**Handheld surface roughness tester**

**Who needs it and why**
- Machinists and inspectors who check finish at the machine, without carrying work to the measuring room.

**What it must measure**
- Contact measurement with a diamond tip shaped to ISO 3274 (5 µm radius, 90° cone), pressing under 4 mN, following at least 80 µm up and down.
- Cut-offs of 0.25, 0.8 and 2.5 mm. The longest trace is seven cut-offs, 17.5 mm.
- Data points at most 0.5 µm apart; longest trace finished within 60 s.
- Ra 0.05 to 10 µm, within 10 %.
- Anything else that rubs on the work presses under 0.4 N.
- Reaches 15 mm into a 7 mm bore.

**Handling**
- Used in one hand or set down on horizontal work.
- At most 210 x 70 x 60 mm overall and 450 g.
- Visible screen at least 40 x 25 mm.
- The measuring end comes off by hand for storage.
- Six hours of tracing on a charge.

**Environment**
- Workshop air, 0 to 40 °C. Dust and oily fingers must not harm the electronics, at the keys or at the measuring end.

**Must fit**
- USB Type-C for charging and data.
- Our stand adapter: two M3 screws, 20 mm apart, from below.

**Business**
- 2,000 a year.
- Factory cost at most €220, for a selling price near €900.

**Who makes it**
- We are an instrument maker with our own machining, grinding, bonding and calibration. Regular suppliers cover castings, forgings, extrusions, plastics, rubber, sheet metal, springs, sintered parts, printing in plastic and metal, plating, windings and electronics.

The designer's answer:

**What the trace asks for**

The longest trace is 17.5 mm. I plan a converter that gives 860 samples a second, so points 0.5 µm apart mean at most 0.43 mm/s, and the trace takes at least 17.5 / 0.43 = 41 s. I set 0.36 mm/s, to leave room for ripple. The drive must hold that speed steadily against about 1 N of drag; I size it for 3 N. Rough hands are the other load: people will pull the measuring end, press it down and jam it.

**A skid instead of a perfect guide**

The tip's height needs a reference. A straight guide inside the instrument would also show waviness, but for Ra 0.05 µm it would have to be straight to hundredths of a micrometre over 17.5 mm. That doesn't fit a €220 cost. A skid riding on the work beside the tip gives a local reference. The pickup hinges 96.4 mm behind the skid and the tip sits only 1.9 mm from it, so 1 µm of guide error shows as 1.9 / 96.4 = 0.02 µm. I accept that the instrument measures roughness only.

The skid is tungsten carbide, crowned to 40 mm radius along the trace and 2 mm across, tighter than the 3.5 mm radius of the smallest bore.

**Sensing slow, small movements**

At 0.36 mm/s a 2.5 mm wave passes in about 7 s. A piezo element is cheap, but its charge leaks away over that time. An inductive half bridge reads down to standstill, so I use two coils.

The stylus arm rocks on a phosphor bronze leaf, 0.05 mm thick, 2.5 wide and 2 free. Ferrite plates sit 8 mm either side of the pivot, so one 0.3 mm gap closes as the other opens. The tip is 37.5 mm from the pivot, so 80 µm there moves each gap by 17 µm.

The leaf's stiffness is 110,000 x 2.5 x 0.05³ / 12 / 2 = 1.43 N mm/rad. A set of 2.6° gives 1.7 mN at the tip, and the weight of arm and stylus adds about 0.35. The saddle that joins leaf and arm has 0.02 mm of play over 2.5 mm, which costs about 0.5° of set before the bond cures.

**A drive above the pickup**

Guides, screw and switches need a frame 53 mm wide. Beside the pickup's 17 mm tunnel that makes 70 mm before any case wall, which is the whole width allowed. So the drive sits above, and the pickup runs in a channel under the case, its axis 5 mm above the work.

A belt on a 10 mm pulley would have to turn at 0.7 rpm. An M4 x 0.5 screw turns at 43 rpm, which a stock N20 gear motor with encoder can hold. At 3 N the screw needs 3 x 1.84 x 0.22 = 1.2 N mm, against about 10 from the motor. It also locks itself at rest. The same 10 N mm could push about 25 N in a jam, so the controller cuts off on current.

**Guiding without binding**

Two full bushes on two shafts would fight each other. The bronze slide therefore runs on one 5 mm hardened shaft over a 33 mm length, and a second shaft only stops its roll, held between a steel plate and a sprung acetal pad at about 0.9 N. The screw pushes 10 mm to one side of the main shaft, short enough against 33 mm not to jam.

The nut is forked over a rod in the slide, so screw wobble isn't passed on. Two ball bearings hold the screw under a 7 N wave washer. The retaining ring's collar stops the screw after 0.05 mm, so a hard pull can't flatten the washer.

**A soft hinge and hard hands**

The pickup's holder hangs on a 0.3 mm spring leaf, 8 wide with 6 free. Its stiffness is 193,000 x 8 x 0.3³ / 12 / 6 = 580 N mm/rad, so a set of 1.2° gives 12.1 / 96.4 = 0.13 N at the skid, and the weight brings it to about 0.2 N. Off the work, a finger could ruin that leaf. A screw in the holder therefore lands on a fork of the slide after 0.9 mm, and the holder's tail meets the slide's foot.

The pickup plugs in: a 6.97 mm spigot in a 7 mm bore, two spring jaws, a key pin and three contacts. A finger well in the base gives a grip on its barrel.

**Case, screen and keys**

The base carries the sole and the drive, so it is aluminium, about thirty times stiffer than ABS. An aluminium hoop forms the sides, with hollows for the grip. The top is moulded ABS. Four screws from below clamp all three. A stock 128 x 64 display shows 48 x 30 mm. Nine silicone keys with carbon pills close contacts on the board, and their rims are squeezed under the cover against dust.

**Processes for 2,000 a year**

- Base and body are die-cast. If a die costs €15,000 and is spread over 10,000 pieces, it adds €1.50 each, less than milling out a hollow. Casting asks for draft and even walls; seats are milled afterwards.
- Cover and display frame are injection moulded, the keys compression moulded.
- Drive frame, slide and nut are milled, with bores in line from one side.
- Screw, holder, pickup core and retainer are turned; the shafts are ground after hardening.
- Leaves, plates and fascia are laser cut, which needs no dies; the leaves are then set on a former.
- Nose, stylus arm and saddle are cut from stock sections; arm and saddle are then drilled in jigs.
- Skid and ferrites are pressed and sintered.
- The main board comes lacquered except at its contacts. We brush the same lacquer over the motor's encoder and, after soldering, over the joints of display, motor and switches.

Bought: motor, coupling, bearings, wave washer, sealed switches, display, cell, diamond stylus, contacts and screws.

**Order of assembly**

1. Bond the pickup in jigs, with the arm's tip held central while the saddle cures. Bond the coils to a balanced bridge, and skid and tip on one flat.
2. Fit motor, coupling, bearings, nut, screw and retainer to the frame. Lower the slide in, push the shafts through, add pad and switches, then hang the holder.
3. Set the body on the base. Lower the drive 5 mm behind its place, push it forward and screw it down. Stick the cell on.
4. Fit fascia, display, keys and board to the cover, plug in the wires, close the case and plug in the pickup.

**Check against the brief**

- Trace 17.5 mm: met, 18.7 mm from home to the rear switch, once each switch is set 0.3 mm before its hard stop.
- Points 0.5 µm apart within 60 s: met by calculation with the speed set to 0.36 mm/s, 0.42 µm and 49 s. At 0.43 mm/s nothing is left for ripple in the speed. At 0.5 mm/s the points would lie 0.58 µm apart, so the longest trace can't run faster.
- Tip: bought to 5 µm and 90°. Travel met, 175 µm down and 410 up. Force met by calculation, at most 2.5 mN at the upper stop; to be tested, since bonding play varies it.
- Other rubbing contact under 0.4 N: met by calculation, 0.2 N, and 0.3 with the pickup lifted to the channel's roof.
- Ra range and 10 %, at each of the three cut-offs: to be tested on reference specimens.
- Bore: met. The head stands 5.6 mm high, and the tip starts 21.5 mm ahead of the case.
- Size: met, 184 x 63.5 x 47.5 mm with the pickup fully forward and over the keys; off the work the pickup can hang lower, which makes the height about 51 mm. Mass: met, 400 g.
- Screen: met, 48 x 30 mm.
- One hand or set down: the case is 58.5 mm across its hollows, a grip to be tried; set down it is met, on a flat sole 30 mm wide.
- Removal by hand: the finger well leaves about 15 mm either side of the barrel, but the pull of jaws and contacts has still to be worked out, and is to be tested.
- Charge: not shown yet. 3.7 Wh / 0.5 W = 7.4 h, but the 0.5 W is a budget. Six hours allow 0.62 W, so the draw of motor, backlight and board must be measured, also at 0 °C.
- 0 to 40 °C: to be tested.
- Dust and oil: missed at the measuring end, and through it at the keys, whose squeezed rims guard them only from above. The channel's roof has an open slot about 10 x 64 mm for the moving holder, and the keys' air vents open into the same space. A seal there would rub on the freely hung holder, so the main board and the motor's encoder are lacquered except at their contacts, and the end switches are sealed to IP67. The keys' contacts must stay bare, and dust and oil can still reach them through the vents. Before release these must be covered with a breathable, oil-proof membrane. They are notches 1.5 x 0.4 mm between rim and board, with no face to stick it to, and a press of the start key drives out about 0.13 cm³ of air. The membrane's place and area have to be worked out, and the keys' feel tried with it. The model still lacks the membrane.
- M3 pair: met, 20 mm apart and open from below. USB Type-C: the case has the opening and a well for the plug's grip; the fit of the board's socket is to be tested.
- Cost: not costed; suppliers' prices and our own hours have to be summed against the €220 before release. Skid, stock motor and display, and laser parts without dies serve it.

design.py (build123d, millimetres) builds the pieces and their assembly, and ends with product, the parts list, where each made piece names the folder of its shop programs. Its other words: bodies: what moves as one, the first standing still; joins: how the copies of a body hold; joints: a tree, each at 0 in the pose drawn; after: joints that move first; lifted: off the floor for this move; stops: copies that meet at the end of a range; couples: gears, screws, belts and cables; followers: pushed along until they touch; order: each copy with the way it comes from, and how far; show: about six seconds of the product at work; along: threaded on before the wire is fixed; flexes: a piece that bends as the hinge; limbs: a latch, tab or flap that bends as part of its piece; yearly: how many are made in a year; spec: the ratings, loads, sizes and flows of such a product; harnesses: wires and cables with their ends, holds and runs, cut to length. Part 1 of 2:

FILE: design.py
"""Handheld surface roughness tester: a skidded inductive pickup, drawn inward by a motor-driven slide."""
from math import atan, copysign, cos, degrees, radians, sin, sqrt

from build123d import *


# Case. The pickup points to +y; the work is the floor.
LENGTH, WIDTH, HEIGHT = 158, 63.5, 46
FRONT_R, REAR_R, CASE_CORNER_R = 120, 60, 1.2
GRIP_Y, GRIP_R, GRIP_DEPTH = 23.5, 60, 2.5
BODY_Z, COVER_Z, BODY_WALL, BODY_DRAFT, BODY_FOOT = 8, 40.5, 1.6, 0.5, 2.5
CROWN_W, CROWN_DROP, COVER_EDGE_R = 46, 3.5, 0.8
COVER_WALL, COVER_RIM, LIP_H, LIP_PLAY, SEAM = 2.4, 3.2, 1.2, 0.2, 0.2
CEILING, BODY_TOP = HEIGHT - COVER_WALL, COVER_Z - SEAM
CASE_SCREWS = [(x, y) for y in (66, -63) for x in (-26, 26)]
POST_Z, POST_D, COLUMN_D, INSERT_D, INSERT_L = 30.5, 7.2, 6.6, 3.5, 5
INSERT_HOLE = INSERT_D - 0.3  # the melt fills the knurl
SUNK_D, SUNK_DEEP = 5.6, 0.1  # head of ISO 10642 M2.5
GATE_D, GATE_RIB = 4, (CASE_SCREWS[-1][0], CASE_SCREWS[-1][1] - 5)  # beside a post; keeps the gate off its seat
PORT_Y, PORT_Z = 0.8 - LENGTH / 2, 35.75
PORT, PORT_WELL = (9.6, 4, 1.1), (13.4, 7.4, 2.2)  # round a USB Type-C receptacle and its plug's 12.35 x 6.5 grip

# Base
PLATE_Z, KEEL_W, KEEL_TOP_W, KEEL_FLOOR = 5.5, 30, 32, 2.5
CHANNEL_W, CHANNEL_H, CHANNEL_END, ROOF_START, ROOF_Z = 13, 10.2, -24, 42, 12
NOTCH_Z = 11
WELL_W, WELL_Y, WELL_R, TUNNEL_WALL = 38, (48, 72), 6, 2  # room for finger and thumb on the pickup's barrel
REGISTER_PLAY = 0.5  # a side, between the two coated castings
ADAPTER_HOLES = [(0, -42), (0, -62)]  # M3, for the stand adapter or support

# Fascia, display and keys
FASCIA_W, FASCIA_T, FASCIA_MARGIN, FASCIA_KNEE, FASCIA_TAIL = 44, 1.2, 4.5, -11, 24
WINDOW_W, WINDOW_L, WINDOW_Y, WINDOW_R, WINDOW_RIM = 32, 50, 38.5, 1.5, 1
LCD_W, LCD_L, LCD_T, LCD_WALL = 38, 56, 3.3, 1
LCD_PINS = [(2 * k, -26) for k in range(-4, 5)]
START_D, START_Y = 14.5, -21.5
OVAL_W, OVAL_L, OVAL_X, OVAL_Y = 6, 14, 12.5, -9.5
KEY_W, KEY_L, KEY_R, KEY_PITCH_X, KEY_PITCH_Y, KEYS_Y = 5.5, 13.5, 0.8, 12, 18, -48.5
PAD_KEYS = [(i * KEY_PITCH_X, j * KEY_PITCH_Y) for j in (0.5, -0.5) for i in (-1, 0, 1)]
KEYS = [(0, START_Y), (OVAL_X, OVAL_Y), (-OVAL_X, OVAL_Y)] + [(x, KEYS_Y + y) for x, y in PAD_KEYS]
KEY_PROUD, KEY_GAP = 1.5, 0.25
KEY_WEB, KEY_RIM, KEY_TRAVEL, KEY_VENT, PILL_D, PILL_T, PILL_PROUD = 1, 0.9, 0.7, 0.4, 3, 0.5, 0.2
KEY_SKIN, KEY_SQUEEZE = 0.72, 0.15  # a 0.5 web at 45 degrees in 30 Shore A gives about 3 N

# Board and cell
BOARD_T, BOARD_TOP = 1.6, 39
BOARD_Z, BEZEL_Z = BOARD_TOP - BOARD_T, BOARD_TOP + 0.4
BOARD_SIDE = [(6.5, PORT_Y + 1.45), (21, -71), (21, -58), (26, -58), (26, 61), (21, 61), (21, 70)]
BOARD_OUTLINE = BOARD_SIDE + [(-x, y) for x, y in reversed(BOARD_SIDE)]
BOARD_SCREWS, BOARD_HOLE = [(x, y) for y in (55, -17, -50) for x in (-23, 23)], 2.5
CELL, CELL_Y = (42, 30, 8), 57.5
TAPE = (*CELL[:2], 1.5)

# Gear motor, as sold
N20_W = 12  # width
N20_H = 10  # thickness over the flats
N20_GEARS = 9  # gearbox length
N20_CAN = 15  # motor length behind the gearbox
N20_BACK = 32  # length behind the front, terminals or encoder included
N20_SHAFT = 3  # shaft diameter
N20_FLAT = 2.5  # shaft over its flat
N20_SHAFT_L = 10  # shaft length from the front
N20_BOSS = 4  # boss round the shaft, diameter
N20_BOSS_H = 0.8  # boss height
N20_APART = 9  # the two M1.6 threads, centre to centre
N20_ENCODER = 12  # width of the encoder's board, 0 without

# End switch, as sold
SWITCH_L = 12.8  # case length
SWITCH_H = 6.5  # case height
SWITCH_T = 5.8  # case thickness
SWITCH_BELOW = 1.5  # mounting holes above the case's foot
SWITCH_PITCH = 6.5  # between the mounting holes
SWITCH_HOLE = 2  # mounting hole
SWITCH_PX = -1.5  # plunger from the middle, along x
SWITCH_PD = 1.6  # plunger diameter
SWITCH_TX = [-5.08, 0, 5.08]  # terminals along x
SWITCH_TERM_W = 1.2  # terminal width
SWITCH_TERM_L = 3.5  # terminal length
SWITCH_TERM_T = 0.5  # terminal thickness
SWITCH_EYE = 0  # hole in the terminal, 0 for none
SWITCH_FREE = 5.9  # actuator's top at rest, above the holes

# Oldham coupling, wave washer and solder tag, as sold
COUPLING_D, COUPLING_L, HUB_L, HUB_BORE, HUB_SCREW, TONGUE_W, TONGUE_H = 6.4, 12.7, 4.5, 4, 2.1, 1.6, 1.4
WAVE_D, WAVE_BORE, WAVE_T, WAVE_H = 6.8, 5, 0.12, 0.5
TAG_RING, TAG_HOLE, TAG_T, TAG_L, TAG_W, TAG_EYE = 4.8, 2.7, 0.3, 10, 2.5, 1.2

# Drive; heights count from the plane of the shafts
DRIVE_Z, MAIN_X, SECOND_X, FEED_X = 19, -6, 11, -16
OVERRUN, STROKE = 1, 19  # from home to the front and the rear stop
SLIDE_REAR, SLIDE_FRONT, SLIDE_W, SLIDE_LOW, SLIDE_TOP = -2, 31, 8, -4, 7
ARM_X, ARM_FRONT, ARM_TOP, ARM_R, RELIEF_Y, RELIEF_L, RELIEF_Z = 8, 10.5, 6.3, 3.2, 18.5, 9, 4
TIE_X, TIE_Y, TIE_D = -5.5, 20.5, 3
BAY_FRONT, BAY_REAR = SLIDE_FRONT + OVERRUN, SLIDE_REAR - STROKE
FRAME_FRONT, FRAME_REAR = BAY_FRONT + 8, BAY_REAR - 2.7
FRAME_L, MOTOR_WALL = FRAME_FRONT - FRAME_REAR, BAY_REAR - FRAME_REAR
FRAME_W, FRAME_H, SHELF_Z, SHELF_X, BAY_R = 53, 13, 1.5, (-21, 14.5), 2.2
RAIL_X, RAIL_Y, RAIL_Z = 19.5, (-11.5, 9.5), 3
FEED_BAY, WEB_FRONT, WEB_REAR, WEB_BORE = 5.5, 4.5, 0.5, 5.8
BAY = [(15.5, BAY_REAR), (15.5, BAY_FRONT), (FEED_X - FEED_BAY, BAY_FRONT), (FEED_X - FEED_BAY, WEB_FRONT),
       (FEED_X + FEED_BAY, WEB_FRONT), (FEED_X + FEED_BAY, WEB_REAR), (FEED_X - FEED_BAY, WEB_REAR),
       (FEED_X - FEED_BAY, BAY_REAR)]
FRAME_SCREWS = [(-24, 35), (-24, -19), (24, -1)]  # three points, so that the base can't twist it
FRAME_Z = DRIVE_Z - FRAME_H / 2
GUIDE_D, FIT, GUIDE_L, LOCK_Y = 5, 0.03, 64, BAY_FRONT + 4
FEED_D, PITCH, FEED_END, FLAT_L = 4, 0.5, -8.4, 4.5  # ISO M4 x 0.5
JOURNAL_D, BEARING_D, BEARING_W, FLAT = 3, 7, 3, 1  # bearing 683; D shaft of the N20 motor
RING_D, RING_PITCH, RING_L, RING_NOSE, RING_NOSE_D, RING_BORE, RING_SLOT = 8, 0.75, 4.5, 1, 6.8, 3, 1  # ISO M8 x 0.75
RING_DEPTH = RING_L + WAVE_H
# The retainer is screwed in until its collar meets the inner ring, and backed off: a pull on the slide can't flatten the wave washer.
COLLAR_D, COLLAR_GAP = 4.2, 0.05
COLLAR_H = WAVE_H - COLLAR_GAP
COUPLING_Y = (FRAME_REAR + N20_SHAFT_L + FEED_END) / 2
# N20 face, M1.6. A ball-ended driver passes the coupling and the bearing web, 8 degrees off these screws.
MOTOR_HOLES, MOTOR_BORE = (-N20_APART / 2, N20_APART / 2), N20_BOSS + 0.2
PIN_D, PIN_Z, LINK_X, LINK_Y, LINK_L, DOG_X, DOG_Y, DOG_L = 2, 4.4, -19.5, 27, 16, 1, 8, 20
PIN_SEAT = PIN_D + 0.02  # room for retaining compound
NUT_W, NUT_L, NUT_TOP, FORK_W, FORK_Z = 7, 6, 6, 2.05, 3.2
SWITCH_X, SWITCH_STOP = 20.7, 5.2
SWITCH_SLOT = (2.2, 3.2)  # each switch is slid until it trips 0.25 to 0.3 before the slide's stop
SWITCH_Y = (DOG_Y + OVERRUN + PIN_D / 2 + SWITCH_STOP, DOG_Y - STROKE - PIN_D / 2 - SWITCH_STOP)
SWITCH_HOLES = [(SWITCH_X + side * SWITCH_PITCH / 2, y) for y in SWITCH_Y for side in (-1, 1)]
EARTH_X, EARTH_Y = FRAME_SCREWS[-1]

# Leaves and their plates, each on two M1.6 screws
LEAF_W, LEAF_HOLES, LEAF_HOLE, CLAMP_L, CLAMP_T, CORNER_R = 8, (-2, 2), 1.9, 4, 1, 0.5
PINCH_Y, SUPPORT_X, SUPPORT_L = 2.5, 6.2, 9
PAD_LEAF_T, PAD_BEND_X, PAD_BEND_R, PAD_ANGLE, PAD_D, PEG_D, PEG_H = 0.15, 5.5, 1, 8, 4, 1.9, 1.2
PAD_RUN, PAD_DROP = SECOND_X - PAD_BEND_X, SLIDE_TOP - PAD_BEND_R
PAD_REACH = PAD_RUN * cos(radians(PAD_ANGLE)) + PAD_DROP * sin(radians(PAD_ANGLE))
PAD_T = round(PAD_BEND_R + PAD_DROP * cos(radians(PAD_ANGLE)) - PAD_RUN * sin(radians(PAD_ANGLE)) - (GUIDE_D - FIT) / 2, 2)
PAD_LEG = PAD_REACH + 2
PAD_SLOPE = Pos(PAD_BEND_X, 0, -PAD_BEND_R) * Rot(0, PAD_ANGLE, 0) * Pos(0, 0, PAD_BEND_R)
HEEL_L, HEEL_H = 1, 0.8  # the skid spring butts on this and on the holder's shoulder, which sets the pickup in line
FOOT_Y, SKID_LEAF_T, SKID_LEAF_SPAN = SLIDE_REAR + HEEL_L + CLAMP_L / 2, 0.3, 10
HINGE_Y = FOOT_Y + SKID_LEAF_SPAN / 2
PAD_SET, SKID_SET, PIVOT_SET = 6, 1.2, 2.6  # degrees of set: 0.9 N at the pad, 0.2 N at the skid, 1.4 mN at the tip

# Pulled out of its channel, the holder hangs by a screw's head in a fork of the slide, and its tail meets the slide's foot:
# a finger's force passes by the skid spring.
HANGER_Y, HANGER_Z, HANGER_L, HANGER_GAP, HANGER_SLOT = 28.5, 19, 12, 0.9, 2.2
LUG_X, LUG_REAR, LUG_TOP, LUG_SLOT_Y = 3.5, RELIEF_Y + RELIEF_L / 2, HANGER_Z - HANGER_GAP - DRIVE_Z, HANGER_Y - 1.6
TAIL_Y, TAIL_RELIEF, TAIL_GAP, ANVIL_Y = HINGE_Y - 2, 0.7, 0.15, HINGE_Y + 0.5

# Holder and pickup. Their own z runs rearward and their y is up.
PICKUP_Y, PICKUP_Z, NOSE_Z = 78.5, 5, 3.5
NOSE_DROP = PICKUP_Z - NOSE_Z
BARREL_D, BARREL_BORE, BARREL_L, FLANGE_T = 8, 7, 31, 1
HOLDER_Y = PICKUP_Y - FLANGE_T - BARREL_L
HOLDER_D, HOLDER_L, TANG_AT = 9, HOLDER_Y - TAIL_Y, HOLDER_Y - FOOT_Y - SKID_LEAF_SPAN
SOCKET_DEPTH, WIRE_BORE, WIRE_DEPTH, WIRE_SLOT = 15, 6, 31, (4, 9, 26.5)
SLEEVE_L, JAW_L, JAW_BORE, JAW_CUT, JAW_ROOT, LEAD_IN = 6, 3, BARREL_BORE - FIT - 0.03, 1, -1, 0.2
CORE_L, CORE_WINDOW, SPINE, PLUG_D, PLUG_BORE = 46.5, (5, 30), 2.2, 5.5, 5
INSULATOR_L, CONTACTS = 5, [(-1.6, 0), (0, -1.6), (1.6, 0)]
KEY_PIN_D, KEY_PIN_L, KEY_PIN_FOOT, KEY_PIN_AT = 1, 4, 0.2, CORE_L - INSULATOR_L / 2
KEYWAY_W, KEYWAY_L, KEYWAY_MOUTH = KEY_PIN_D + 0.1, KEY_PIN_AT - FLANGE_T - BARREL_L + 1, 2
HANGER_FLOOR = (0, HANGER_Z - HANGER_L - PICKUP_Z - 0.6, HOLDER_Y - SOCKET_DEPTH - HANGER_Y)
PLUG_PIN_D, PLUG_PIN_L, PLUG_PIN_OUT, CONTACT_D, CONTACT_L = 1, 21.5, 4, 1.6, 7
NOSE_D, NOSE_BORE, NOSE_L, BOND = 2.5, 2, 25.5, 0.05
NOSE_SEAT = NOSE_D + 0.02
HEAD_Y, HEAD_L, HEAD_W, HEAD_NUB = 103.5, 6.5, 4.2, 0.5
HEAD_SOLE, HEAD_SOLE_W, HEAD_SEAT, HEAD_ROOM, STYLUS_AT, STYLUS_HOLE = 0.4, 2.4, 2.5, 5.3, 3, 1.2
STYLUS_D, STYLUS_L, STYLUS_Y = 0.5, 4.1, HEAD_Y - STYLUS_AT
STYLUS_DROP = 0.18  # only the diamond's cone stands below the skid, so it rides out of grooves
SKID_W, SKID_L, SKID_H, SKID_R, SKID_CROSS_R, SKID_END_R, SKID_EDGE_R = 1.2, 2.2, 1.2, 40, 2, 0.5, 0.15
LEVER_D, LEVER_WALL, LEVER_TIP = 1.2, 0.2, 1
ROOM_RISE = (NOSE_BORE - LEVER_D) / 2 - STYLUS_DROP
SADDLE_W, SADDLE_H, SADDLE_L, PIVOT_T, PIVOT_L, PIVOT_FREE = 2.5, 2 * NOSE_DROP, 2.5, 0.05, 7.5, 2
SADDLE_BORE = LEVER_D + 0.02  # reamed: the saddle cocks by its play until the bond cures, which takes from the pivot's set
PIVOT_AT, PIVOT_PAD_W, PIVOT_GROOVE, COIL_ARM = 15.5, 4.2, 0.3, 8
PIVOT_PAD = (PIVOT_AT + PIVOT_FREE / 2 + SADDLE_L - PIVOT_L, PIVOT_AT - PIVOT_FREE / 2)
COILS = (PIVOT_AT - COIL_ARM, PIVOT_AT + COIL_ARM)  # push-pull: one gap closes as the other opens
FERRITE_W, FERRITE_L, FERRITE_T, FERRITE_LIFT = 3, 4, 1.2, 0.2
POLE_D, POLE_H, YOKE_D, YOKE_T, COIL_D, COIL_H = 1.5, 2, 3.6, 0.8, 3.4, 1.2
LEVER_L = STYLUS_Y + LEVER_TIP - PICKUP_Y + COILS[1] + FERRITE_L / 2
PIVOT_Y = PICKUP_Y - PIVOT_AT

COARSE = {1.6: 0.35, 2: 0.4, 2.5: 0.45, 3: 0.5}  # ISO metric pitches
CLEAR_M25, LEAF_THREAD, EDGE = 2.9, 3.6, 0.3
STAND = (Align.CENTER, Align.CENTER, Align.MIN)
HANG = (Align.CENTER, Align.CENTER, Align.MAX)


def block(x0, x1, y0, y1, z0, z1, mode=Mode.ADD):
    with Locations(((x0 + x1) / 2, (y0 + y1) / 2, (z0 + z1) / 2)):
        Box(abs(x1 - x0), abs(y1 - y0), abs(z1 - z0), mode=mode)


def round_bar(d, z0, z1, mode=Mode.ADD):
    with Locations((0, 0, z0)):
        Cylinder(d / 2, z1 - z0, align=STAND, mode=mode)


def holes(d, depth, places, way=(0, 0, -1)):
    with Locations(*[Plane(place, z_dir=way) for place in places]):
        Cylinder(d / 2, depth, align=STAND, mode=Mode.SUBTRACT)


def blind_threads(d, depth, places, way=(0, 0, -1)):
    holes(d, depth, places, way)
    holes(d - COARSE[d], depth + 3 * COARSE[d], places, way)


def bosses(d0, d1, z0, z1, places, mode=Mode.ADD):
    with Locations(*[(x, y, z0) for x, y in places]):
        Cone(d0 / 2, d1 / 2, z1 - z0, align=STAND, mode=mode)


def rim(builder, end):
    """The outer edge of a round piece's lower (0) or upper (-1) end."""
    return builder.edges().filter_by(GeomType.CIRCLE).group_by(Axis.Z)[end].sort_by(SortBy.RADIUS)[-1]


def tube(d, bore, length):
    with BuildPart() as piece:
        round_bar(d, 0, length)
        round_bar(bore, 0, length, Mode.SUBTRACT)
    return piece.part


def pin(d, length, edge=EDGE):
    with BuildPart() as piece:
        round_bar(d, 0, length)
        chamfer(piece.edges().filter_by(GeomType.CIRCLE), edge)
    return piece.part


def plan(inset):
    """The case from above: arched ends and a grip hollow in each side."""
    half = WIDTH / 2 - inset
    front = LENGTH / 2 - FRONT_R + sqrt((FRONT_R - inset) ** 2 - half ** 2)
    rear = REAR_R - LENGTH / 2 - sqrt((REAR_R - inset) ** 2 - half ** 2)
    grip = sqrt((GRIP_R + inset) ** 2 - (GRIP_R + inset - GRIP_DEPTH) ** 2)
    with BuildSketch() as outline:
        with BuildLine():
            ThreePointArc((-half, front), (0, LENGTH / 2 - inset), (half, front))
            ThreePointArc((-half, rear), (0, inset - LENGTH / 2), (half, rear))
            for side in (-1, 1):
                Line((side * half, front), (side * half, GRIP_Y + grip))
                ThreePointArc((side * half, GRIP_Y + grip), (side * (half - GRIP_DEPTH), GRIP_Y), (side * half, GRIP_Y - grip))
                Line((side * half, GRIP_Y - grip), (side * half, rear))
        make_face()
        fillet([v for v in outline.vertices() if abs(v.Y) > LENGTH / 3], CASE_CORNER_R)
    return outline.sketch


def drafted(*levels):
    """A solid through the case's outline at each (height, inset)."""
    with BuildPart() as solid:
        for z, inset in levels:
            with BuildSketch(Plane.XY.offset(z)):
                add(plan(inset))
        loft(ruled=True)
    return solid.part


def crown(top):
    """All that lies under the cover's flat middle and its rolled shoulders."""
    edge = WIDTH / 2 + 0.25
    with BuildPart() as solid:
        with BuildSketch(Plane.XZ):
            with BuildLine():
                Line((-CROWN_W / 2, top), (CROWN_W / 2, top))
                for side in (-1, 1):
                    TangentArc((side * CROWN_W / 2, top), (side * edge, top - CROWN_DROP), tangent=(side, 0))
                Polyline((-edge, top - CROWN_DROP), (-edge, 0), (edge, 0), (edge, top - CROWN_DROP))
            make_face()
        extrude(amount=LENGTH, both=True)
    return solid.part


def ridge(width, y0, y1, z0, z1, taper, radius=2, edge=0):
    """A drafted bar with round corners along the middle of the base."""
    with BuildPart() as solid:
        with BuildSketch(Plane.XY.offset(z0)):
            with Locations((0, (y0 + y1) / 2)):
                RectangleRounded(width, y1 - y0, radius)
        extrude(amount=z1 - z0, taper=taper)
        if edge:
            fillet(solid.edges().group_by(Axis.Z)[-1 if z1 > z0 else 0], edge)
    return solid.part


def round_key(more):
    Circle(START_D / 2 + more)


def oval_key(more):
    SlotOverall(OVAL_L + 2 * more, OVAL_W + 2 * more, rotation=90)


def oblong_keys(more):
    with Locations(*PAD_KEYS):
        RectangleRounded(KEY_W + 2 * more, KEY_L + 2 * more, KEY_R + more)


def key_openings():
    with BuildSketch() as openings:
        with Locations(KEYS[0]):
            round_key(KEY_GAP)
        with Locations(*KEYS[1:3]):
            oval_key(KEY_GAP)
        with Locations((0, KEYS_Y)):
            oblong_keys(KEY_GAP)
    return openings.sketch


def fascia_outline(more=0):
    half, apex, radius = FASCIA_W / 2, LENGTH / 2 - FASCIA_MARGIN, FRONT_R - FASCIA_MARGIN
    front = apex - radius + sqrt(radius ** 2 - half ** 2)
    with BuildSketch() as outline:
        with BuildLine():
            ThreePointArc((half, front), (0, apex), (-half, front))
            Polyline((-half, front), (-half, FASCIA_KNEE), (-FASCIA_TAIL / 2, START_Y),
                     (FASCIA_TAIL / 2, START_Y), (half, FASCIA_KNEE), (half, front))
        make_face()
        fillet(outline.vertices(), 3)
        if more:
            offset(amount=more)
    return outline.sketch


def make_top_cover():
    lip_z = COVER_Z - LIP_H
    with BuildPart() as room:
        add(drafted((POST_Z - 1, COVER_RIM - 0.1), (HEIGHT, COVER_RIM + 0.2)))
        add(crown(CEILING), mode=Mode.INTERSECT)
    with BuildPart() as cover:
        add(drafted((COVER_Z, 0), (HEIGHT + 1, 0.35)))
        add(crown(HEIGHT), mode=Mode.INTERSECT)
        fillet([e for e in cover.edges() if e.bounding_box().min.Z > COVER_Z + 1], COVER_EDGE_R)
        add(drafted((lip_z, BODY_WALL + LIP_PLAY + 0.1), (COVER_Z, BODY_WALL + LIP_PLAY)))
        add(room.part, mode=Mode.SUBTRACT)
        block(-PORT_WELL[0] / 2, PORT_WELL[0] / 2, -LENGTH, 0, lip_z, COVER_Z, Mode.SUBTRACT)  # clears the receptacle's legs
        bosses(POST_D, POST_D + 0.4, POST_Z, CEILING, CASE_SCREWS)
        bosses(GATE_D, GATE_D + 0.3, POST_Z, CEILING, [GATE_RIB])
        add(ridge(PORT[0] - 2 * LIP_PLAY, PORT_Y - 0.1, PORT_Y + 1.2, COVER_Z, PORT_Z + PORT[1] / 2, 1, 0.3))  # closes the port
        bosses(INSERT_HOLE, INSERT_HOLE - 0.22, POST_Z, CEILING, CASE_SCREWS, Mode.SUBTRACT)
        bosses(4.5, 4.7, BOARD_TOP, CEILING + 0.5, BOARD_SCREWS)
        bosses(1.82, 1.7, BOARD_TOP, BOARD_TOP + 5.5, BOARD_SCREWS, Mode.SUBTRACT)
        with BuildSketch(Plane.XY.offset(HEIGHT - FASCIA_T)):
            add(fascia_outline(0.2))
        extrude(amount=FASCIA_T, mode=Mode.SUBTRACT)
        with BuildSketch(Plane.XY.offset(CEILING)):
            add(key_openings())
            with Locations((0, WINDOW_Y)):
                RectangleRounded(WINDOW_W + 0.4, WINDOW_L + 0.4, WINDOW_R + 0.2)
        extrude(amount=COVER_WALL, mode=Mode.SUBTRACT)
    return cover.part


def body_room():
    with BuildPart() as room:
        add(drafted((BODY_Z, BODY_FOOT), (BODY_TOP, BODY_WALL)))
        with BuildSketch(Plane.XY.offset(BODY_Z)):  # columns that the cover's posts are screwed down on
            with Locations(*[(x + copysign(COLUMN_D / 2, x), y) for x, y in CASE_SCREWS]):
                SlotCenterToCenter(COLUMN_D, COLUMN_D)
        extrude(amount=POST_Z - BODY_Z, taper=1.3, mode=Mode.SUBTRACT)
    return room.part


def body_casting():
    with BuildPart() as body:
        add(drafted((BODY_Z, BODY_DRAFT), (BODY_TOP, 0)))
        add(body_room(), mode=Mode.SUBTRACT)
        block(-CHANNEL_W / 2, CHANNEL_W / 2, 0, LENGTH, 0, NOTCH_Z, Mode.SUBTRACT)  # over the pickup
    return body.part


def port_outline(width, height, radius):
    """A notch in the body's rim, which the cover closes."""
    with BuildSketch(Plane.XZ.offset(-PORT_Y)) as port:
        with Locations((0, PORT_Z + height)):
            RectangleRounded(width, 3 * height, radius)
    return port.sketch


def make_body():
    with BuildPart() as body:
        add(body_casting())
        extrude(port_outline(*PORT_WELL), amount=BODY_WALL, mode=Mode.SUBTRACT)
        extrude(port_outline(*PORT), amount=-BODY_WALL, mode=Mode.SUBTRACT)
        holes(CLEAR_M25, POST_Z - BODY_Z, [(x, y, POST_Z) for x, y in CASE_SCREWS])
    return body.part


def channel():
    with BuildPart() as room:
        add(ridge(CHANNEL_W, CHANNEL_END, LENGTH, -1, CHANNEL_H, 3.5))
        add(ridge(WELL_W, *WELL_Y, -1, CHANNEL_H, 3.5, WELL_R))
        fillet(room.edges().group_by(Axis.Z)[-1], 0.8)
    return room.part


def base_casting(stock=0):
    register = BODY_FOOT + REGISTER_PLAY
    with BuildPart() as tunnel:
        add(ridge(CHANNEL_W + 2 * TUNNEL_WALL, CHANNEL_END - TUNNEL_WALL, LENGTH, 1, ROOF_Z, 3.5, 4))
        add(drafted((0, register - 0.4), (2 * BODY_Z, register + 0.4)), mode=Mode.INTERSECT)
        add(ridge(WELL_W + 2 * TUNNEL_WALL, WELL_Y[0] - TUNNEL_WALL, WELL_Y[1] + TUNNEL_WALL, BODY_Z, ROOF_Z, 3.5,
                  WELL_R + TUNNEL_WALL))  # its roof carries the cell
    with BuildPart() as base:
        with BuildSketch(Plane.XZ):
            Polygon((-KEEL_TOP_W / 2, PLATE_Z), (KEEL_TOP_W / 2 - KEEL_W, -PLATE_Z),
                    (KEEL_W - KEEL_TOP_W / 2, -PLATE_Z), (KEEL_TOP_W / 2, PLATE_Z), align=None)
        extrude(amount=LENGTH, both=True)
        add(drafted((-1, 1.6), (BODY_Z, 1.2)), mode=Mode.INTERSECT)
        split(bisect_by=Plane.XY.offset(-stock))
        add(drafted((PLATE_Z, BODY_DRAFT + 0.15), (BODY_Z, BODY_DRAFT)))
        add(ridge(KEEL_TOP_W - 2, -73.5, WELL_Y[0] - TUNNEL_WALL - 0.1, BODY_Z, KEEL_FLOOR, 20, 3.5), mode=Mode.SUBTRACT)
        add(tunnel.part)
        bosses(6.6, 6, KEEL_FLOOR, BODY_Z - 1, ADAPTER_HOLES)
        fillet([e for e in base.edges().filter_by(Plane.XY) if abs(e.center().Z - KEEL_FLOOR) < 0.01], 0.8)
        add(channel(), mode=Mode.SUBTRACT)
        add(ridge(CHANNEL_W - 2.8, CHANNEL_END + 1.5, ROOF_START, ROOF_Z, CHANNEL_H - 0.1, 3.5), mode=Mode.SUBTRACT)
        with Locations((0, register + 1.1 - LENGTH / 2)):  # this rib and the next four locate the body
            add(ridge(8, -1, 1, BODY_Z, BODY_Z + 2.5, 4, 0.8))
        with Locations(*[(side * (WIDTH / 2 - register - 1), y) for side in (-1, 1) for y in (-52, 52)]):
            add(ridge(2, -4, 4, BODY_Z, BODY_Z + 2.5, 4, 0.8))
        with BuildSketch(Plane.XY.offset(BODY_Z)):
            with Locations(*FRAME_SCREWS):
                Circle(3)
        extrude(amount=FRAME_Z + stock - BODY_Z, taper=3)
    return base.part


def make_base():
    with BuildPart() as base:
        add(base_casting())
        holes(2.5, FRAME_Z - PLATE_Z, [(x, y, FRAME_Z) for x, y in FRAME_SCREWS])
        with Locations(*[from_below(x, y, PLATE_Z) for x, y in CASE_SCREWS]):
            CounterSinkHole(CLEAR_M25 / 2, SUNK_D / 2 + SUNK_DEEP, BODY_Z - PLATE_Z, 90)
        holes(3, BODY_Z, [(x, y, BODY_Z) for x, y in ADAPTER_HOLES])
    return base.part


def make_fascia():
    with BuildPart() as fascia:
        with BuildSketch():
            add(fascia_outline())
            add(key_openings(), mode=Mode.SUBTRACT)
        extrude(amount=FASCIA_T)
    return fascia.part


def make_display_frame():
    high = CEILING - BEZEL_Z
    with BuildPart() as frame:
        with BuildSketch():
            RectangleRounded(LCD_W + 0.6 + 2 * LCD_WALL, LCD_L + 0.6 + 2 * LCD_WALL, 0.5 + LCD_WALL)
        extrude(amount=high, taper=1)
        with BuildSketch(Plane.XY.offset(high)):
            RectangleRounded(WINDOW_W, WINDOW_L, WINDOW_R)
        extrude(amount=COVER_WALL - FASCIA_T - 0.2)
        with BuildSketch():
            RectangleRounded(LCD_W + 0.6, LCD_L + 0.6, 0.5)
        extrude(amount=high - LCD_WALL, taper=1, mode=Mode.SUBTRACT)
        with BuildSketch():
            RectangleRounded(WINDOW_W - 2 * WINDOW_RIM, WINDOW_L - 2 * WINDOW_RIM, WINDOW_R - WINDOW_RIM)
        extrude(amount=2 * high, mode=Mode.SUBTRACT)
    return frame.part


def keys(shape, foot, places):
    """Keys on sloping webs, in a rim that the cover presses on the board; a carbon pill sits under each."""
    web_z = 1.9
    with BuildPart() as mat:
        with BuildSketch():
            foot(KEY_WEB + KEY_RIM)
        extrude(amount=CEILING - BOARD_TOP + KEY_SQUEEZE)
        with BuildSketch():
            shape(KEY_WEB)
        extrude(amount=CEILING - BOARD_TOP + KEY_SQUEEZE, mode=Mode.SUBTRACT)
        for z, high, taper, mode in ((web_z - KEY_SKIN, KEY_SKIN, 0, Mode.ADD), (web_z, KEY_WEB, 45, Mode.ADD),
                                     (web_z - KEY_SKIN, KEY_WEB, 45, Mode.SUBTRACT)):
            with BuildSketch(Plane.XY.offset(z)):
                shape(KEY_WEB)
            extrude(amount=high, taper=taper, mode=mode)
        with BuildSketch(Plane.XY.offset(web_z + KEY_WEB)):
            shape(0)
        extrude(amount=HEIGHT + KEY_PROUD - BOARD_TOP - web_z - KEY_WEB)
        fillet(mat.edges().group_by(Axis.Z)[-1], 0.6)
        bosses(PILL_D + 1.2, PILL_D + 1.6, KEY_TRAVEL + PILL_PROUD, web_z + 0.5, places)
        holes(PILL_D, PILL_T, [(x, y, KEY_TRAVEL + PILL_T) for x, y in places])
        for y in {y for _, y in places}:  # air vents
            block(-WIDTH, WIDTH, y - 0.75, y + 0.75, 0, KEY_VENT, Mode.SUBTRACT)
    return mat.part


def make_start_key():
    return keys(round_key, round_key, [(0, 0)])


def make_oval_key():
    return keys(oval_key, oval_key, [(0, 0)])


def make_key_pad():
    def foot(more):
        RectangleRounded(2 * KEY_PITCH_X + KEY_W + 2 * more, KEY_PITCH_Y + KEY_L + 2 * more, KEY_R + more)
    return keys(oblong_keys, foot, PAD_KEYS)


def make_pill():
    with BuildPart() as pill:
        round_bar(PILL_D, 0, PILL_T)
    return pill.part


def make_main_board():
    with BuildPart() as board:
        with BuildSketch() as outline:
            Polygon(*BOARD_OUTLINE, align=None)
            fillet(outline.vertices(), 1)
        extrude(amount=BOARD_T)
        holes(BOARD_HOLE, BOARD_T, [(x, y, BOARD_T) for x, y in BOARD_SCREWS])
        holes(0.8, BOARD_T, [(x, WINDOW_Y + y, BOARD_T) for x, y in LCD_PINS])
    return board.part


def make_cell_tape():
    with BuildPart() as tape:
        with BuildSketch():
            RectangleRounded(*TAPE[:2], 2)
        extrude(amount=TAPE[2])
    return tape.part


def bay_outline():
    with BuildSketch() as bay:
        Polygon(*BAY, align=None)
        web_tip = [v for v in bay.vertices() if abs(v.X - FEED_X - FEED_BAY) < 0.1]
        fillet([v for v in bay.vertices() if v not in web_tip], BAY_R)
    return bay.sketch


def make_drive_frame():
    top, back, forward = FRAME_H / 2, (0, -1, 0), (0, 1, 0)
    with BuildPart() as frame:
        block(-FRAME_W / 2, FRAME_W / 2, FRAME_REAR, FRAME_FRONT, -top, top)
        extrude(bay_outline(), amount=top, both=True, mode=Mode.SUBTRACT)
        for x, side in zip(SHELF_X, (-1, 1)):
            block(x, side * FRAME_W / 2, FRAME_REAR, FRAME_FRONT, SHELF_Z, top, Mode.SUBTRACT)
        block(BAY[0][0], RAIL_X, *RAIL_Y, SHELF_Z, RAIL_Z)  # meets the switch pin before a knock can set the pad spring
        holes(GUIDE_D, GUIDE_L, [(x, FRAME_FRONT, 0) for x in (MAIN_X, SECOND_X)], back)
        for d, end in ((RING_D, BAY_FRONT + BEARING_W), (BEARING_D, WEB_FRONT - BEARING_W), (WEB_BORE, WEB_REAR)):
            holes(d, FRAME_FRONT - end, [(FEED_X, FRAME_FRONT, 0)], back)
        holes(MOTOR_BORE, MOTOR_WALL, [(FEED_X, FRAME_REAR, 0)], forward)
        holes(LEAF_HOLE, MOTOR_WALL, [(FEED_X, FRAME_REAR, z) for z in MOTOR_HOLES], forward)
        holes(2.5, top, [(x, LOCK_Y, top) for x in (MAIN_X, SECOND_X)])
        holes(CLEAR_M25, FRAME_H, [(x, y, SHELF_Z) for x, y in FRAME_SCREWS])
        with BuildSketch():
            with Locations(*SWITCH_HOLES):
                RectangleRounded(*SWITCH_SLOT, SWITCH_HOLE / 2)
        extrude(amount=top, both=True, mode=Mode.SUBTRACT)
    return frame.part


def make_guide_shaft():
    return pin(GUIDE_D - FIT, GUIDE_L)


def slide_outline():
    left, right = MAIN_X - SLIDE_W / 2, MAIN_X + SLIDE_W / 2
    with BuildSketch() as outline:
        Polygon((left, SLIDE_REAR), (ARM_X, SLIDE_REAR), (ARM_X, ARM_FRONT), (right, ARM_FRONT),
                (right, LUG_REAR), (LUG_X, LUG_REAR), (LUG_X, SLIDE_FRONT), (left, SLIDE_FRONT), align=None)
        fillet([v for v in outline.vertices() if abs(v.X - right) < 0.1], ARM_R)
    return outline.sketch


def make_slide():
    sole, foot = PICKUP_Z - DRIVE_Z, (-LEAF_W / 2, LEAF_W / 2, SLIDE_REAR)
    with BuildPart() as slide:
        with BuildSketch(Plane.XY.offset(SLIDE_LOW)):
            add(slide_outline())
        extrude(amount=SLIDE_TOP - SLIDE_LOW)
        block(*foot, FOOT_Y + CLAMP_L / 2, sole, SLIDE_LOW)  # foot for the skid spring
        block(*foot, SLIDE_REAR + HEEL_L, sole - HEEL_H, sole)
        block(*foot, ANVIL_Y, sole + HOLDER_D / 2 + TAIL_GAP, SLIDE_LOW)
        block(MAIN_X + SLIDE_W / 2, LUG_X, RELIEF_Y, SLIDE_FRONT, LUG_TOP, SLIDE_TOP, Mode.SUBTRACT)
        with BuildSketch():  # fork for the hanger screw
            with Locations((0, SLIDE_FRONT)):
                RectangleRounded(HANGER_SLOT, 2 * (SLIDE_FRONT - LUG_SLOT_Y), 1)
        extrude(amount=SLIDE_LOW, mode=Mode.SUBTRACT)
        block(LEAF_W / 2, ARM_X, SLIDE_REAR, ARM_FRONT, SLIDE_LOW, -GUIDE_D / 2, Mode.SUBTRACT)  # seat of the support plate
        block(CLAMP_L / 2, ARM_X, SLIDE_REAR, ARM_FRONT, ARM_TOP, SLIDE_TOP, Mode.SUBTRACT)  # frees the pad spring
        block(MAIN_X - SLIDE_W, LUG_X, RELIEF_Y - RELIEF_L / 2, LUG_REAR, SLIDE_LOW, RELIEF_Z, Mode.SUBTRACT)
        holes(GUIDE_D, SLIDE_FRONT - SLIDE_REAR, [(MAIN_X, SLIDE_FRONT, 0)], (0, -1, 0))
        holes(PIN_SEAT, 2 * SLIDE_W, [(0, LINK_Y, PIN_Z)], (-1, 0, 0))
        holes(TIE_D, SLIDE_TOP - RELIEF_Z, [(TIE_X, TIE_Y, SLIDE_TOP)])  # for the tie on the pickup lead
        holes(PIN_SEAT, ARM_X - DOG_X + 1, [(ARM_X, DOG_Y, PIN_Z)], (-1, 0, 0))
        blind_threads(1.6, LEAF_THREAD, [(0, PINCH_Y + y, SLIDE_TOP) for y in LEAF_HOLES])
        blind_threads(1.6, LEAF_THREAD, [(SUPPORT_X, PINCH_Y + y, -GUIDE_D / 2) for y in LEAF_HOLES], (0, 0, 1))
        blind_threads(1.6, LEAF_THREAD, [(x, FOOT_Y, sole) for x in LEAF_HOLES], (0, 0, 1))
    return slide.part


def make_feed_screw():
    shoulder, end = BAY_FRONT - WEB_FRONT, BAY_FRONT - FEED_END
    with BuildPart() as screw:
        round_bar(FEED_D, 0, shoulder)
        chamfer(screw.edges().filter_by(GeomType.CIRCLE), EDGE / 2)
        round_bar(JOURNAL_D, -BEARING_W, end)
        chamfer([rim(screw, 0), rim(screw, -1)], EDGE)
        block(-2, 2, FLAT, 2, end - FLAT_L, end, Mode.SUBTRACT)  # flat for the set screw
    return screw.part


def make_feed_nut():
    with BuildPart() as nut:
        block(-NUT_W / 2, NUT_W / 2, -NUT_L / 2, NUT_L / 2, -NUT_W / 2, NUT_TOP)
        block(-NUT_W, NUT_W, -FORK_W / 2, FORK_W / 2, FORK_Z, NUT_TOP, Mode.SUBTRACT)
        holes(FEED_D, NUT_L, [(0, NUT_L / 2, 0)], (0, -1, 0))
    return nut.part


def make_bearing_retainer():
    with BuildPart() as ring:
        round_bar(RING_D, 0, RING_L - RING_NOSE)
        chamfer(ring.edges().filter_by(GeomType.CIRCLE), EDGE)
        round_bar(RING_NOSE_D, 0, RING_L)
        round_bar(COLLAR_D, RING_L, RING_L + COLLAR_H)
        round_bar(RING_BORE, 0, RING_L + COLLAR_H, Mode.SUBTRACT)
        Box(RING_D, RING_SLOT, RING_SLOT, align=STAND, mode=Mode.SUBTRACT)
    return ring.part


def strip(length, thickness, rows):
    """A flat leaf or plate along x, with a pair of screw holes at each row."""
    with BuildPart() as piece:
        with BuildSketch():
            with Locations(((length - CLAMP_L) / 2, 0)):
                RectangleRounded(length, LEAF_W, CORNER_R)
        extrude(amount=thickness)
        holes(LEAF_HOLE, thickness, [(x, y, thickness) for x in rows for y in LEAF_HOLES])
    return piece.part


def make_clamp_plate():
    return strip(CLAMP_L, CLAMP_T, [0])


def make_support_plate():
    return strip(SUPPORT_L, CLAMP_T, [0])


def make_skid_spring():
    return strip(SKID_LEAF_SPAN + CLAMP_L, SKID_LEAF_T, [0, SKID_LEAF_SPAN])


def make_pad_spring():
    with BuildPart() as leaf:
        block(-CLAMP_L / 2, PAD_BEND_X, -LEAF_W / 2, LEAF_W / 2, 0, PAD_LEAF_T)
        revolve(leaf.faces().sort_by(Axis.X)[-1], Axis((PAD_BEND_X, 0, -PAD_BEND_R), (0, 1, 0)), PAD_ANGLE)
        with Locations(PAD_SLOPE):
            block(0, PAD_LEG, -LEAF_W / 2, LEAF_W / 2, 0, PAD_LEAF_T)
            holes(PEG_D + 0.1, PAD_LEAF_T, [(PAD_REACH, 0, PAD_LEAF_T)])
        holes(LEAF_HOLE, PAD_LEAF_T, [(0, y, PAD_LEAF_T) for y in LEAF_HOLES])
    return leaf.part


def make_pad():
    with BuildPart() as pad:
        round_bar(PAD_D, -PAD_T, 0)
        round_bar(PEG_D, 0, PEG_H)
    return pad.part


def make_holder():
    """The keyway and a cut across it free two curved jaws at the mouth, which spring onto the pickup's shank."""
    across = (-HOLDER_D, HOLDER_D)
    with BuildPart() as holder:
        round_bar(HOLDER_D, SLEEVE_L, HOLDER_L)
        chamfer(holder.edges().filter_by(GeomType.CIRCLE), EDGE)
        round_bar(BARREL_D, 0, SLEEVE_L)
        round_bar(JAW_BORE, 0, SOCKET_DEPTH, Mode.SUBTRACT)
        round_bar(BARREL_BORE, JAW_L, SOCKET_DEPTH, Mode.SUBTRACT)
        round_bar(WIRE_BORE, 0, WIRE_DEPTH, Mode.SUBTRACT)
        bosses(JAW_BORE + 2 * LEAD_IN, JAW_BORE, 0, LEAD_IN, [(0, 0)], Mode.SUBTRACT)
        block(*across, JAW_ROOT, HOLDER_D, JAW_L, JAW_L + JAW_CUT, Mode.SUBTRACT)
        block(*across, -HOLDER_D, 0, TANG_AT - CLAMP_L / 2, HOLDER_L, Mode.SUBTRACT)
        block(*across, 0, TAIL_RELIEF, TANG_AT + CLAMP_L / 2, HOLDER_L, Mode.SUBTRACT)
        holes(1.6, HOLDER_D, [(0, 0, HOLDER_Y - HANGER_Y)] + [(x, 0, TANG_AT) for x in LEAF_HOLES], (0, 1, 0))
        with BuildSketch(Plane.XZ):
            RectangleRounded(KEYWAY_W, 2 * KEYWAY_L, KEY_PIN_D / 2)
            with Locations((0, -EDGE)):
                Circle(KEYWAY_MOUTH / 2)
            with Locations((0, WIRE_SLOT[2])):
                SlotOverall(WIRE_SLOT[1], WIRE_SLOT[0], rotation=90)
        extrude(amount=-HOLDER_D, mode=Mode.SUBTRACT)
    return holder.part


def insulator(seat, hole, peg, floor):
    """A peg through the wall of its seat enters the cross hole, and sets it upright."""
    with BuildPart() as piece:
        add(pin(seat - BOND, INSULATOR_L))
        holes(hole, INSULATOR_L, [(x, y, INSULATOR_L) for x, y in CONTACTS])
        holes(peg + BOND, seat, [floor], (0, 1, 0))
    return piece.part


def make_socket_insulator():
    return insulator(WIRE_BORE, CONTACT_D + BOND, 1.6, HANGER_FLOOR)


def make_plug_insulator():
    return insulator(PLUG_D, PLUG_PIN_D + BOND, KEY_PIN_D, (0, KEY_PIN_FOOT, INSULATOR_L / 2))


def make_plug_pin():
    return pin(PLUG_PIN_D, PLUG_PIN_L)


def make_pickup_core():
    with BuildPart() as core:
        round_bar(BARREL_D, 0, FLANGE_T)
        round_bar(BARREL_BORE - FIT, 0, CORE_L)
        chamfer([rim(core, 0), rim(core, -1)], EDGE)
        round_bar(PLUG_D, CORE_L - INSULATOR_L, CORE_L, Mode.SUBTRACT)
        round_bar(PLUG_BORE, CORE_WINDOW[1] - 0.5, CORE_L, Mode.SUBTRACT)
        block(-BARREL_D, BARREL_D, -BARREL_D, SPINE, *CORE_WINDOW, Mode.SUBTRACT)
        block(-PIVOT_PAD_W / 2, PIVOT_PAD_W / 2, PIVOT_T - PIVOT_GROOVE, SPINE, *PIVOT_PAD)
        block(-(SADDLE_W + FIT) / 2, (SADDLE_W + FIT) / 2, -SPINE, PIVOT_T, *PIVOT_PAD, Mode.SUBTRACT)  # lines up the pivot spring
        holes(NOSE_SEAT, CORE_WINDOW[0], [(0, -NOSE_DROP, CORE_WINDOW[0])])
        holes(KEY_PIN_D + BOND, BARREL_D, [(0, 0, KEY_PIN_AT)], (0, 1, 0))
    return core.part


def make_barrel():
    return tube(BARREL_D, BARREL_BORE, BARREL_L)


def make_nose():
    return tube(NOSE_D, NOSE_BORE, NOSE_L)


def head_outline():
    half, sole = HEAD_W / 2, HEAD_SOLE - NOSE_Z
    with BuildSketch() as outline:
        with BuildLine():
            ThreePointArc((half, 0), (0, half), (-half, 0))
            Polyline((-half, 0), (-HEAD_SOLE_W / 2, sole), (HEAD_SOLE_W / 2, sole), (half, 0))
        make_face()
    return outline.sketch


def make_skid_head():
    with BuildPart() as head:
        extrude(head_outline(), amount=HEAD_L)
        round_bar(NOSE_D, -HEAD_NUB, 0)
        holes(NOSE_D + BOND, HEAD_SEAT, [(0, 0, HEAD_L)])
        holes(NOSE_BORE, HEAD_ROOM, [(0, ROOM_RISE, HEAD_L)])
        block(-(SKID_W + BOND) / 2, (SKID_W + BOND) / 2, -NOSE_Z, SKID_H - NOSE_Z, 0, HEAD_L, Mode.SUBTRACT)
        holes(STYLUS_HOLE, 2 * NOSE_Z, [(0, -NOSE_Z, STYLUS_AT)], (0, 1, 0))  # the stylus is bonded through its upper end
    return head.part


def skid_outline():
    with BuildSketch(Plane.YZ) as outline:
        Rectangle(SKID_L, SKID_H, align=(Align.CENTER, Align.MIN))
        with Locations((0, SKID_R)):
            Circle(SKID_R, mode=Mode.INTERSECT)
        fillet(outline.vertices().group_by(Axis.Y)[0], SKID_END_R)
    return outline.sketch


def make_skid():
    """Crowned both ways, across more tightly than the smallest bore, with rounded ends and sides."""
    with BuildPart() as skid:
        revolve(skid_outline().face(), Axis((0, 0, SKID_CROSS_R), (0, 1, 0)))
        Box(SKID_W, 2 * SKID_L, 2 * SKID_H, mode=Mode.INTERSECT)
        fillet([e for e in skid.edges() if abs(e.center().X) > SKID_W / 2 - 0.01 and e.center().Z < SKID_H - 0.01], SKID_EDGE_R)
    return skid.part


def make_stylus_arm():
    with BuildPart() as lever:
        add(tube(LEVER_D, LEVER_D - 2 * LEVER_WALL, LEVER_L))
        holes(STYLUS_D + BOND, 2 * LEVER_D, [(0, -LEVER_D, LEVER_TIP)], (0, 1, 0))
    return lever.part


def make_saddle():
    with BuildPart() as saddle:
        Box(SADDLE_W, SADDLE_H, SADDLE_L, align=STAND)
        round_bar(SADDLE_BORE, 0, SADDLE_L, Mode.SUBTRACT)
    return saddle.part


def make_pivot_spring():
    with BuildPart() as leaf:
        block(0, PIVOT_L, -SADDLE_W / 2, SADDLE_W / 2, 0, PIVOT_T)
    return leaf.part


def make_ferrite_plate():
    with BuildPart() as plate:
        block(-FERRITE_W / 2, FERRITE_W / 2, FERRITE_LIFT, FERRITE_LIFT + FERRITE_T, -FERRITE_L / 2, FERRITE_L / 2)
        Cylinder((LEVER_D + BOND) / 2, FERRITE_L, mode=Mode.SUBTRACT)
    return plate.part


def make_coil_core():
    with BuildPart() as core:
        round_bar(YOKE_D, -YOKE_T, 0)
        round_bar(POLE_D, -POLE_H, 0)
    return core.part


def make_coil():
    return tube(COIL_D, POLE_D + BOND, COIL_H)


# Bought parts

def make_screw(d, length, head, high, key):
    with BuildPart() as screw:
        round_bar(d, -length, 0)
        chamfer(rim(screw, 0), 0.12 * d)
        if high:
            round_bar(head, 0, high)
            chamfer(rim(screw, -1), 0.1 * d)
        with BuildSketch(Plane.XY.offset(high)):
            RegularPolygon(key / 2, 6, major_radius=False)
        extrude(amount=-d / 2, mode=Mode.SUBTRACT)
    return screw.part


def make_case_screw():
    with BuildPart() as screw:
        add(make_screw(2.5, 30, 0, 0, 1.5))
        bosses(2.5, SUNK_D, (2.5 - SUNK_D) / 2, 0, [(0, 0)])
        with BuildSketch():
            RegularPolygon(0.75, 6, major_radius=False)
        extrude(amount=-1.25, mode=Mode.SUBTRACT)
    return screw.part


def make_board_screw():
    with BuildPart() as screw:
        round_bar(2.2, -4.7, 0)
        bosses(0.4, 2.2, -6.5, -4.7, [(0, 0)])
        round_bar(4.2, 0, 1.8)
        fillet(rim(screw, -1), 0.8)
        block(-1.1, 1.1, -0.25, 0.25, 0.8, 2, Mode.SUBTRACT)
        block(-0.25, 0.25, -1.1, 1.1, 0.8, 2, Mode.SUBTRACT)
    return screw.part

def make_n20_motor():
    end = -N20_GEARS - N20_CAN
    top = Align.CENTER, Align.CENTER, Align.MAX
    with BuildPart() as motor:
        Box(N20_W, N20_H, 1.5, align=top)  # front plate
        with Locations((0, 0, -N20_GEARS + 1)):
            Box(N20_W, N20_H, 1, align=top)
        with Locations((N20_W / 2 - 1.1, 1.1 - N20_H / 2, -0.5), (1.1 - N20_W / 2, N20_H / 2 - 1.1, -0.5)):
            Cylinder(1, N20_GEARS - 1, align=top)  # posts between the plates
        with Locations((-1.8, -1.8, 0.8 - N20_GEARS)):
            Cylinder(2.9, 3.2, align=(Align.CENTER, Align.CENTER, Align.MIN))  # a middle gear
        Cylinder(N20_BOSS / 2, N20_BOSS_H, align=(Align.CENTER, Align.CENTER, Align.MIN))
        Cylinder(N20_SHAFT / 2 + 0.03, 4, mode=Mode.SUBTRACT)
        with Locations((-N20_APART / 2, 0, 0), (N20_APART / 2, 0, 0)):
            Cylinder(0.8, 4, mode=Mode.SUBTRACT)
        with BuildSketch(Plane.XY.offset(-N20_GEARS)):
            Circle(N20_W / 2)
            Rectangle(N20_W + 1, N20_H, mode=Mode.INTERSECT)
        extrude(amount=-N20_CAN)
        with Locations((0, 0, end)):
            Cylinder(2.5, 1, align=top)  # rear bearing
        with Locations((-4, 0, end), (4, 0, end)):
            Box(0.4, 1.8, 3, align=top)  # terminals
        if N20_ENCODER:
            with Locations((0, 0, end - 2)):
                Box(N20_ENCODER, N20_H, 1, align=top)
                Cylinder(0.5, 4, align=top)
            with Locations((0, 0, -N20_BACK)):
                Cylinder(3.8, 3, align=(Align.CENTER, Align.CENTER, Align.MIN))  # magnet on the motor's rear shaft
    return motor.part


def make_n20_shaft():
    with BuildPart() as shaft:
        with Locations((0, 0, -4.5)):
            Cylinder(N20_SHAFT / 2, N20_SHAFT_L + 4.5, align=(Align.CENTER, Align.CENTER, Align.MIN))
        with Locations((0, N20_FLAT - N20_SHAFT / 2, N20_BOSS_H + 0.2)):
            Box(N20_SHAFT, N20_SHAFT, N20_SHAFT_L, align=(Align.CENTER, Align.MIN, Align.MIN), mode=Mode.SUBTRACT)
        with BuildSketch(Plane.XY.offset(-4.5)):
            Circle(3.3)
            with PolarLocations(3.5, 22):
                Rectangle(0.9, 0.5)  # teeth of the last gear
        extrude(amount=2.8)
    return shaft.part


def make_switch_case():
    top = SWITCH_H - SWITCH_BELOW
    with BuildPart() as case:
        with Locations((0, top - SWITCH_H / 2, SWITCH_T / 2)):
            Box(SWITCH_L, SWITCH_H, SWITCH_T)
        chamfer(case.edges().filter_by(Axis.Z), 0.4)
        with Locations((-SWITCH_PITCH / 2, 0, SWITCH_T / 2), (SWITCH_PITCH / 2, 0, SWITCH_T / 2)):
            Cylinder(SWITCH_HOLE / 2, SWITCH_T, mode=Mode.SUBTRACT)
        with Locations(Location((SWITCH_PX, top - 1, SWITCH_T / 2), (90, 0, 0))):
            Cylinder(SWITCH_PD / 2 + 0.05, 2.4, mode=Mode.SUBTRACT)  # the plunger's guide
        with BuildSketch(Plane.XY.offset(SWITCH_T - 1.2)):
            with Locations((0, top - SWITCH_H / 2)):
                Rectangle(SWITCH_L, SWITCH_H)
                Rectangle(SWITCH_L - 0.4, SWITCH_H - 0.4, mode=Mode.SUBTRACT)
        extrude(amount=0.15, mode=Mode.SUBTRACT)  # joint of case and cover
    return case.part


def make_switch_plunger():
    foot = SWITCH_H - SWITCH_BELOW - 1.2
    with BuildPart() as plunger:
        with Locations(Location((SWITCH_PX, (SWITCH_FREE + foot) / 2, SWITCH_T / 2), (90, 0, 0))):
            Cylinder(SWITCH_PD / 2, SWITCH_FREE - foot)
        fillet(plunger.edges().group_by(Axis.Y)[-1], SWITCH_PD / 5)
    return plunger.part


def make_switch_terminals():
    with BuildPart() as tabs:
        with Locations(*[(x, -SWITCH_BELOW - SWITCH_TERM_L / 2, SWITCH_T / 2) for x in SWITCH_TX]):
            Box(SWITCH_TERM_T, SWITCH_TERM_L, SWITCH_TERM_W)
        if SWITCH_EYE:
            with Locations(*[Location((x, -SWITCH_BELOW - SWITCH_TERM_L + 2.2, SWITCH_T / 2), (0, 90, 0)) for x in SWITCH_TX]):
                Cylinder(SWITCH_EYE / 2, 2, mode=Mode.SUBTRACT)
    return tabs.part


def make_nut():
    with BuildPart() as nut:
        with BuildSketch():
            RegularPolygon(2, 6, major_radius=False, rotation=30)
            Circle(1, mode=Mode.SUBTRACT)
        extrude(amount=1.6)
    return nut.part


def make_coupling_hub():
    with BuildPart() as hub:
        round_bar(COUPLING_D, 0, HUB_L)
        with BuildSketch(Plane.XY.offset(HUB_L)):
            Circle(COUPLING_D / 2)
            Rectangle(2 * COUPLING_D, TONGUE_W, 45, mode=Mode.INTERSECT)
        extrude(amount=TONGUE_H)
        round_bar(JOURNAL_D, 0, HUB_BORE, Mode.SUBTRACT)
        holes(2.5, COUPLING_D, [(0, 0, HUB_SCREW)], (0, 1, 0))
    return hub.part


def make_coupling_disc():
    half = COUPLING_L / 2 - HUB_L
    with BuildPart() as disc:
        round_bar(COUPLING_D, -half, half)
        with Locations(*[Location((0, 0, side * half), -side * 45) for side in (-1, 1)]):
            Box(2 * COUPLING_D, TONGUE_W, 2 * TONGUE_H + 0.2, mode=Mode.SUBTRACT)
    return disc.part
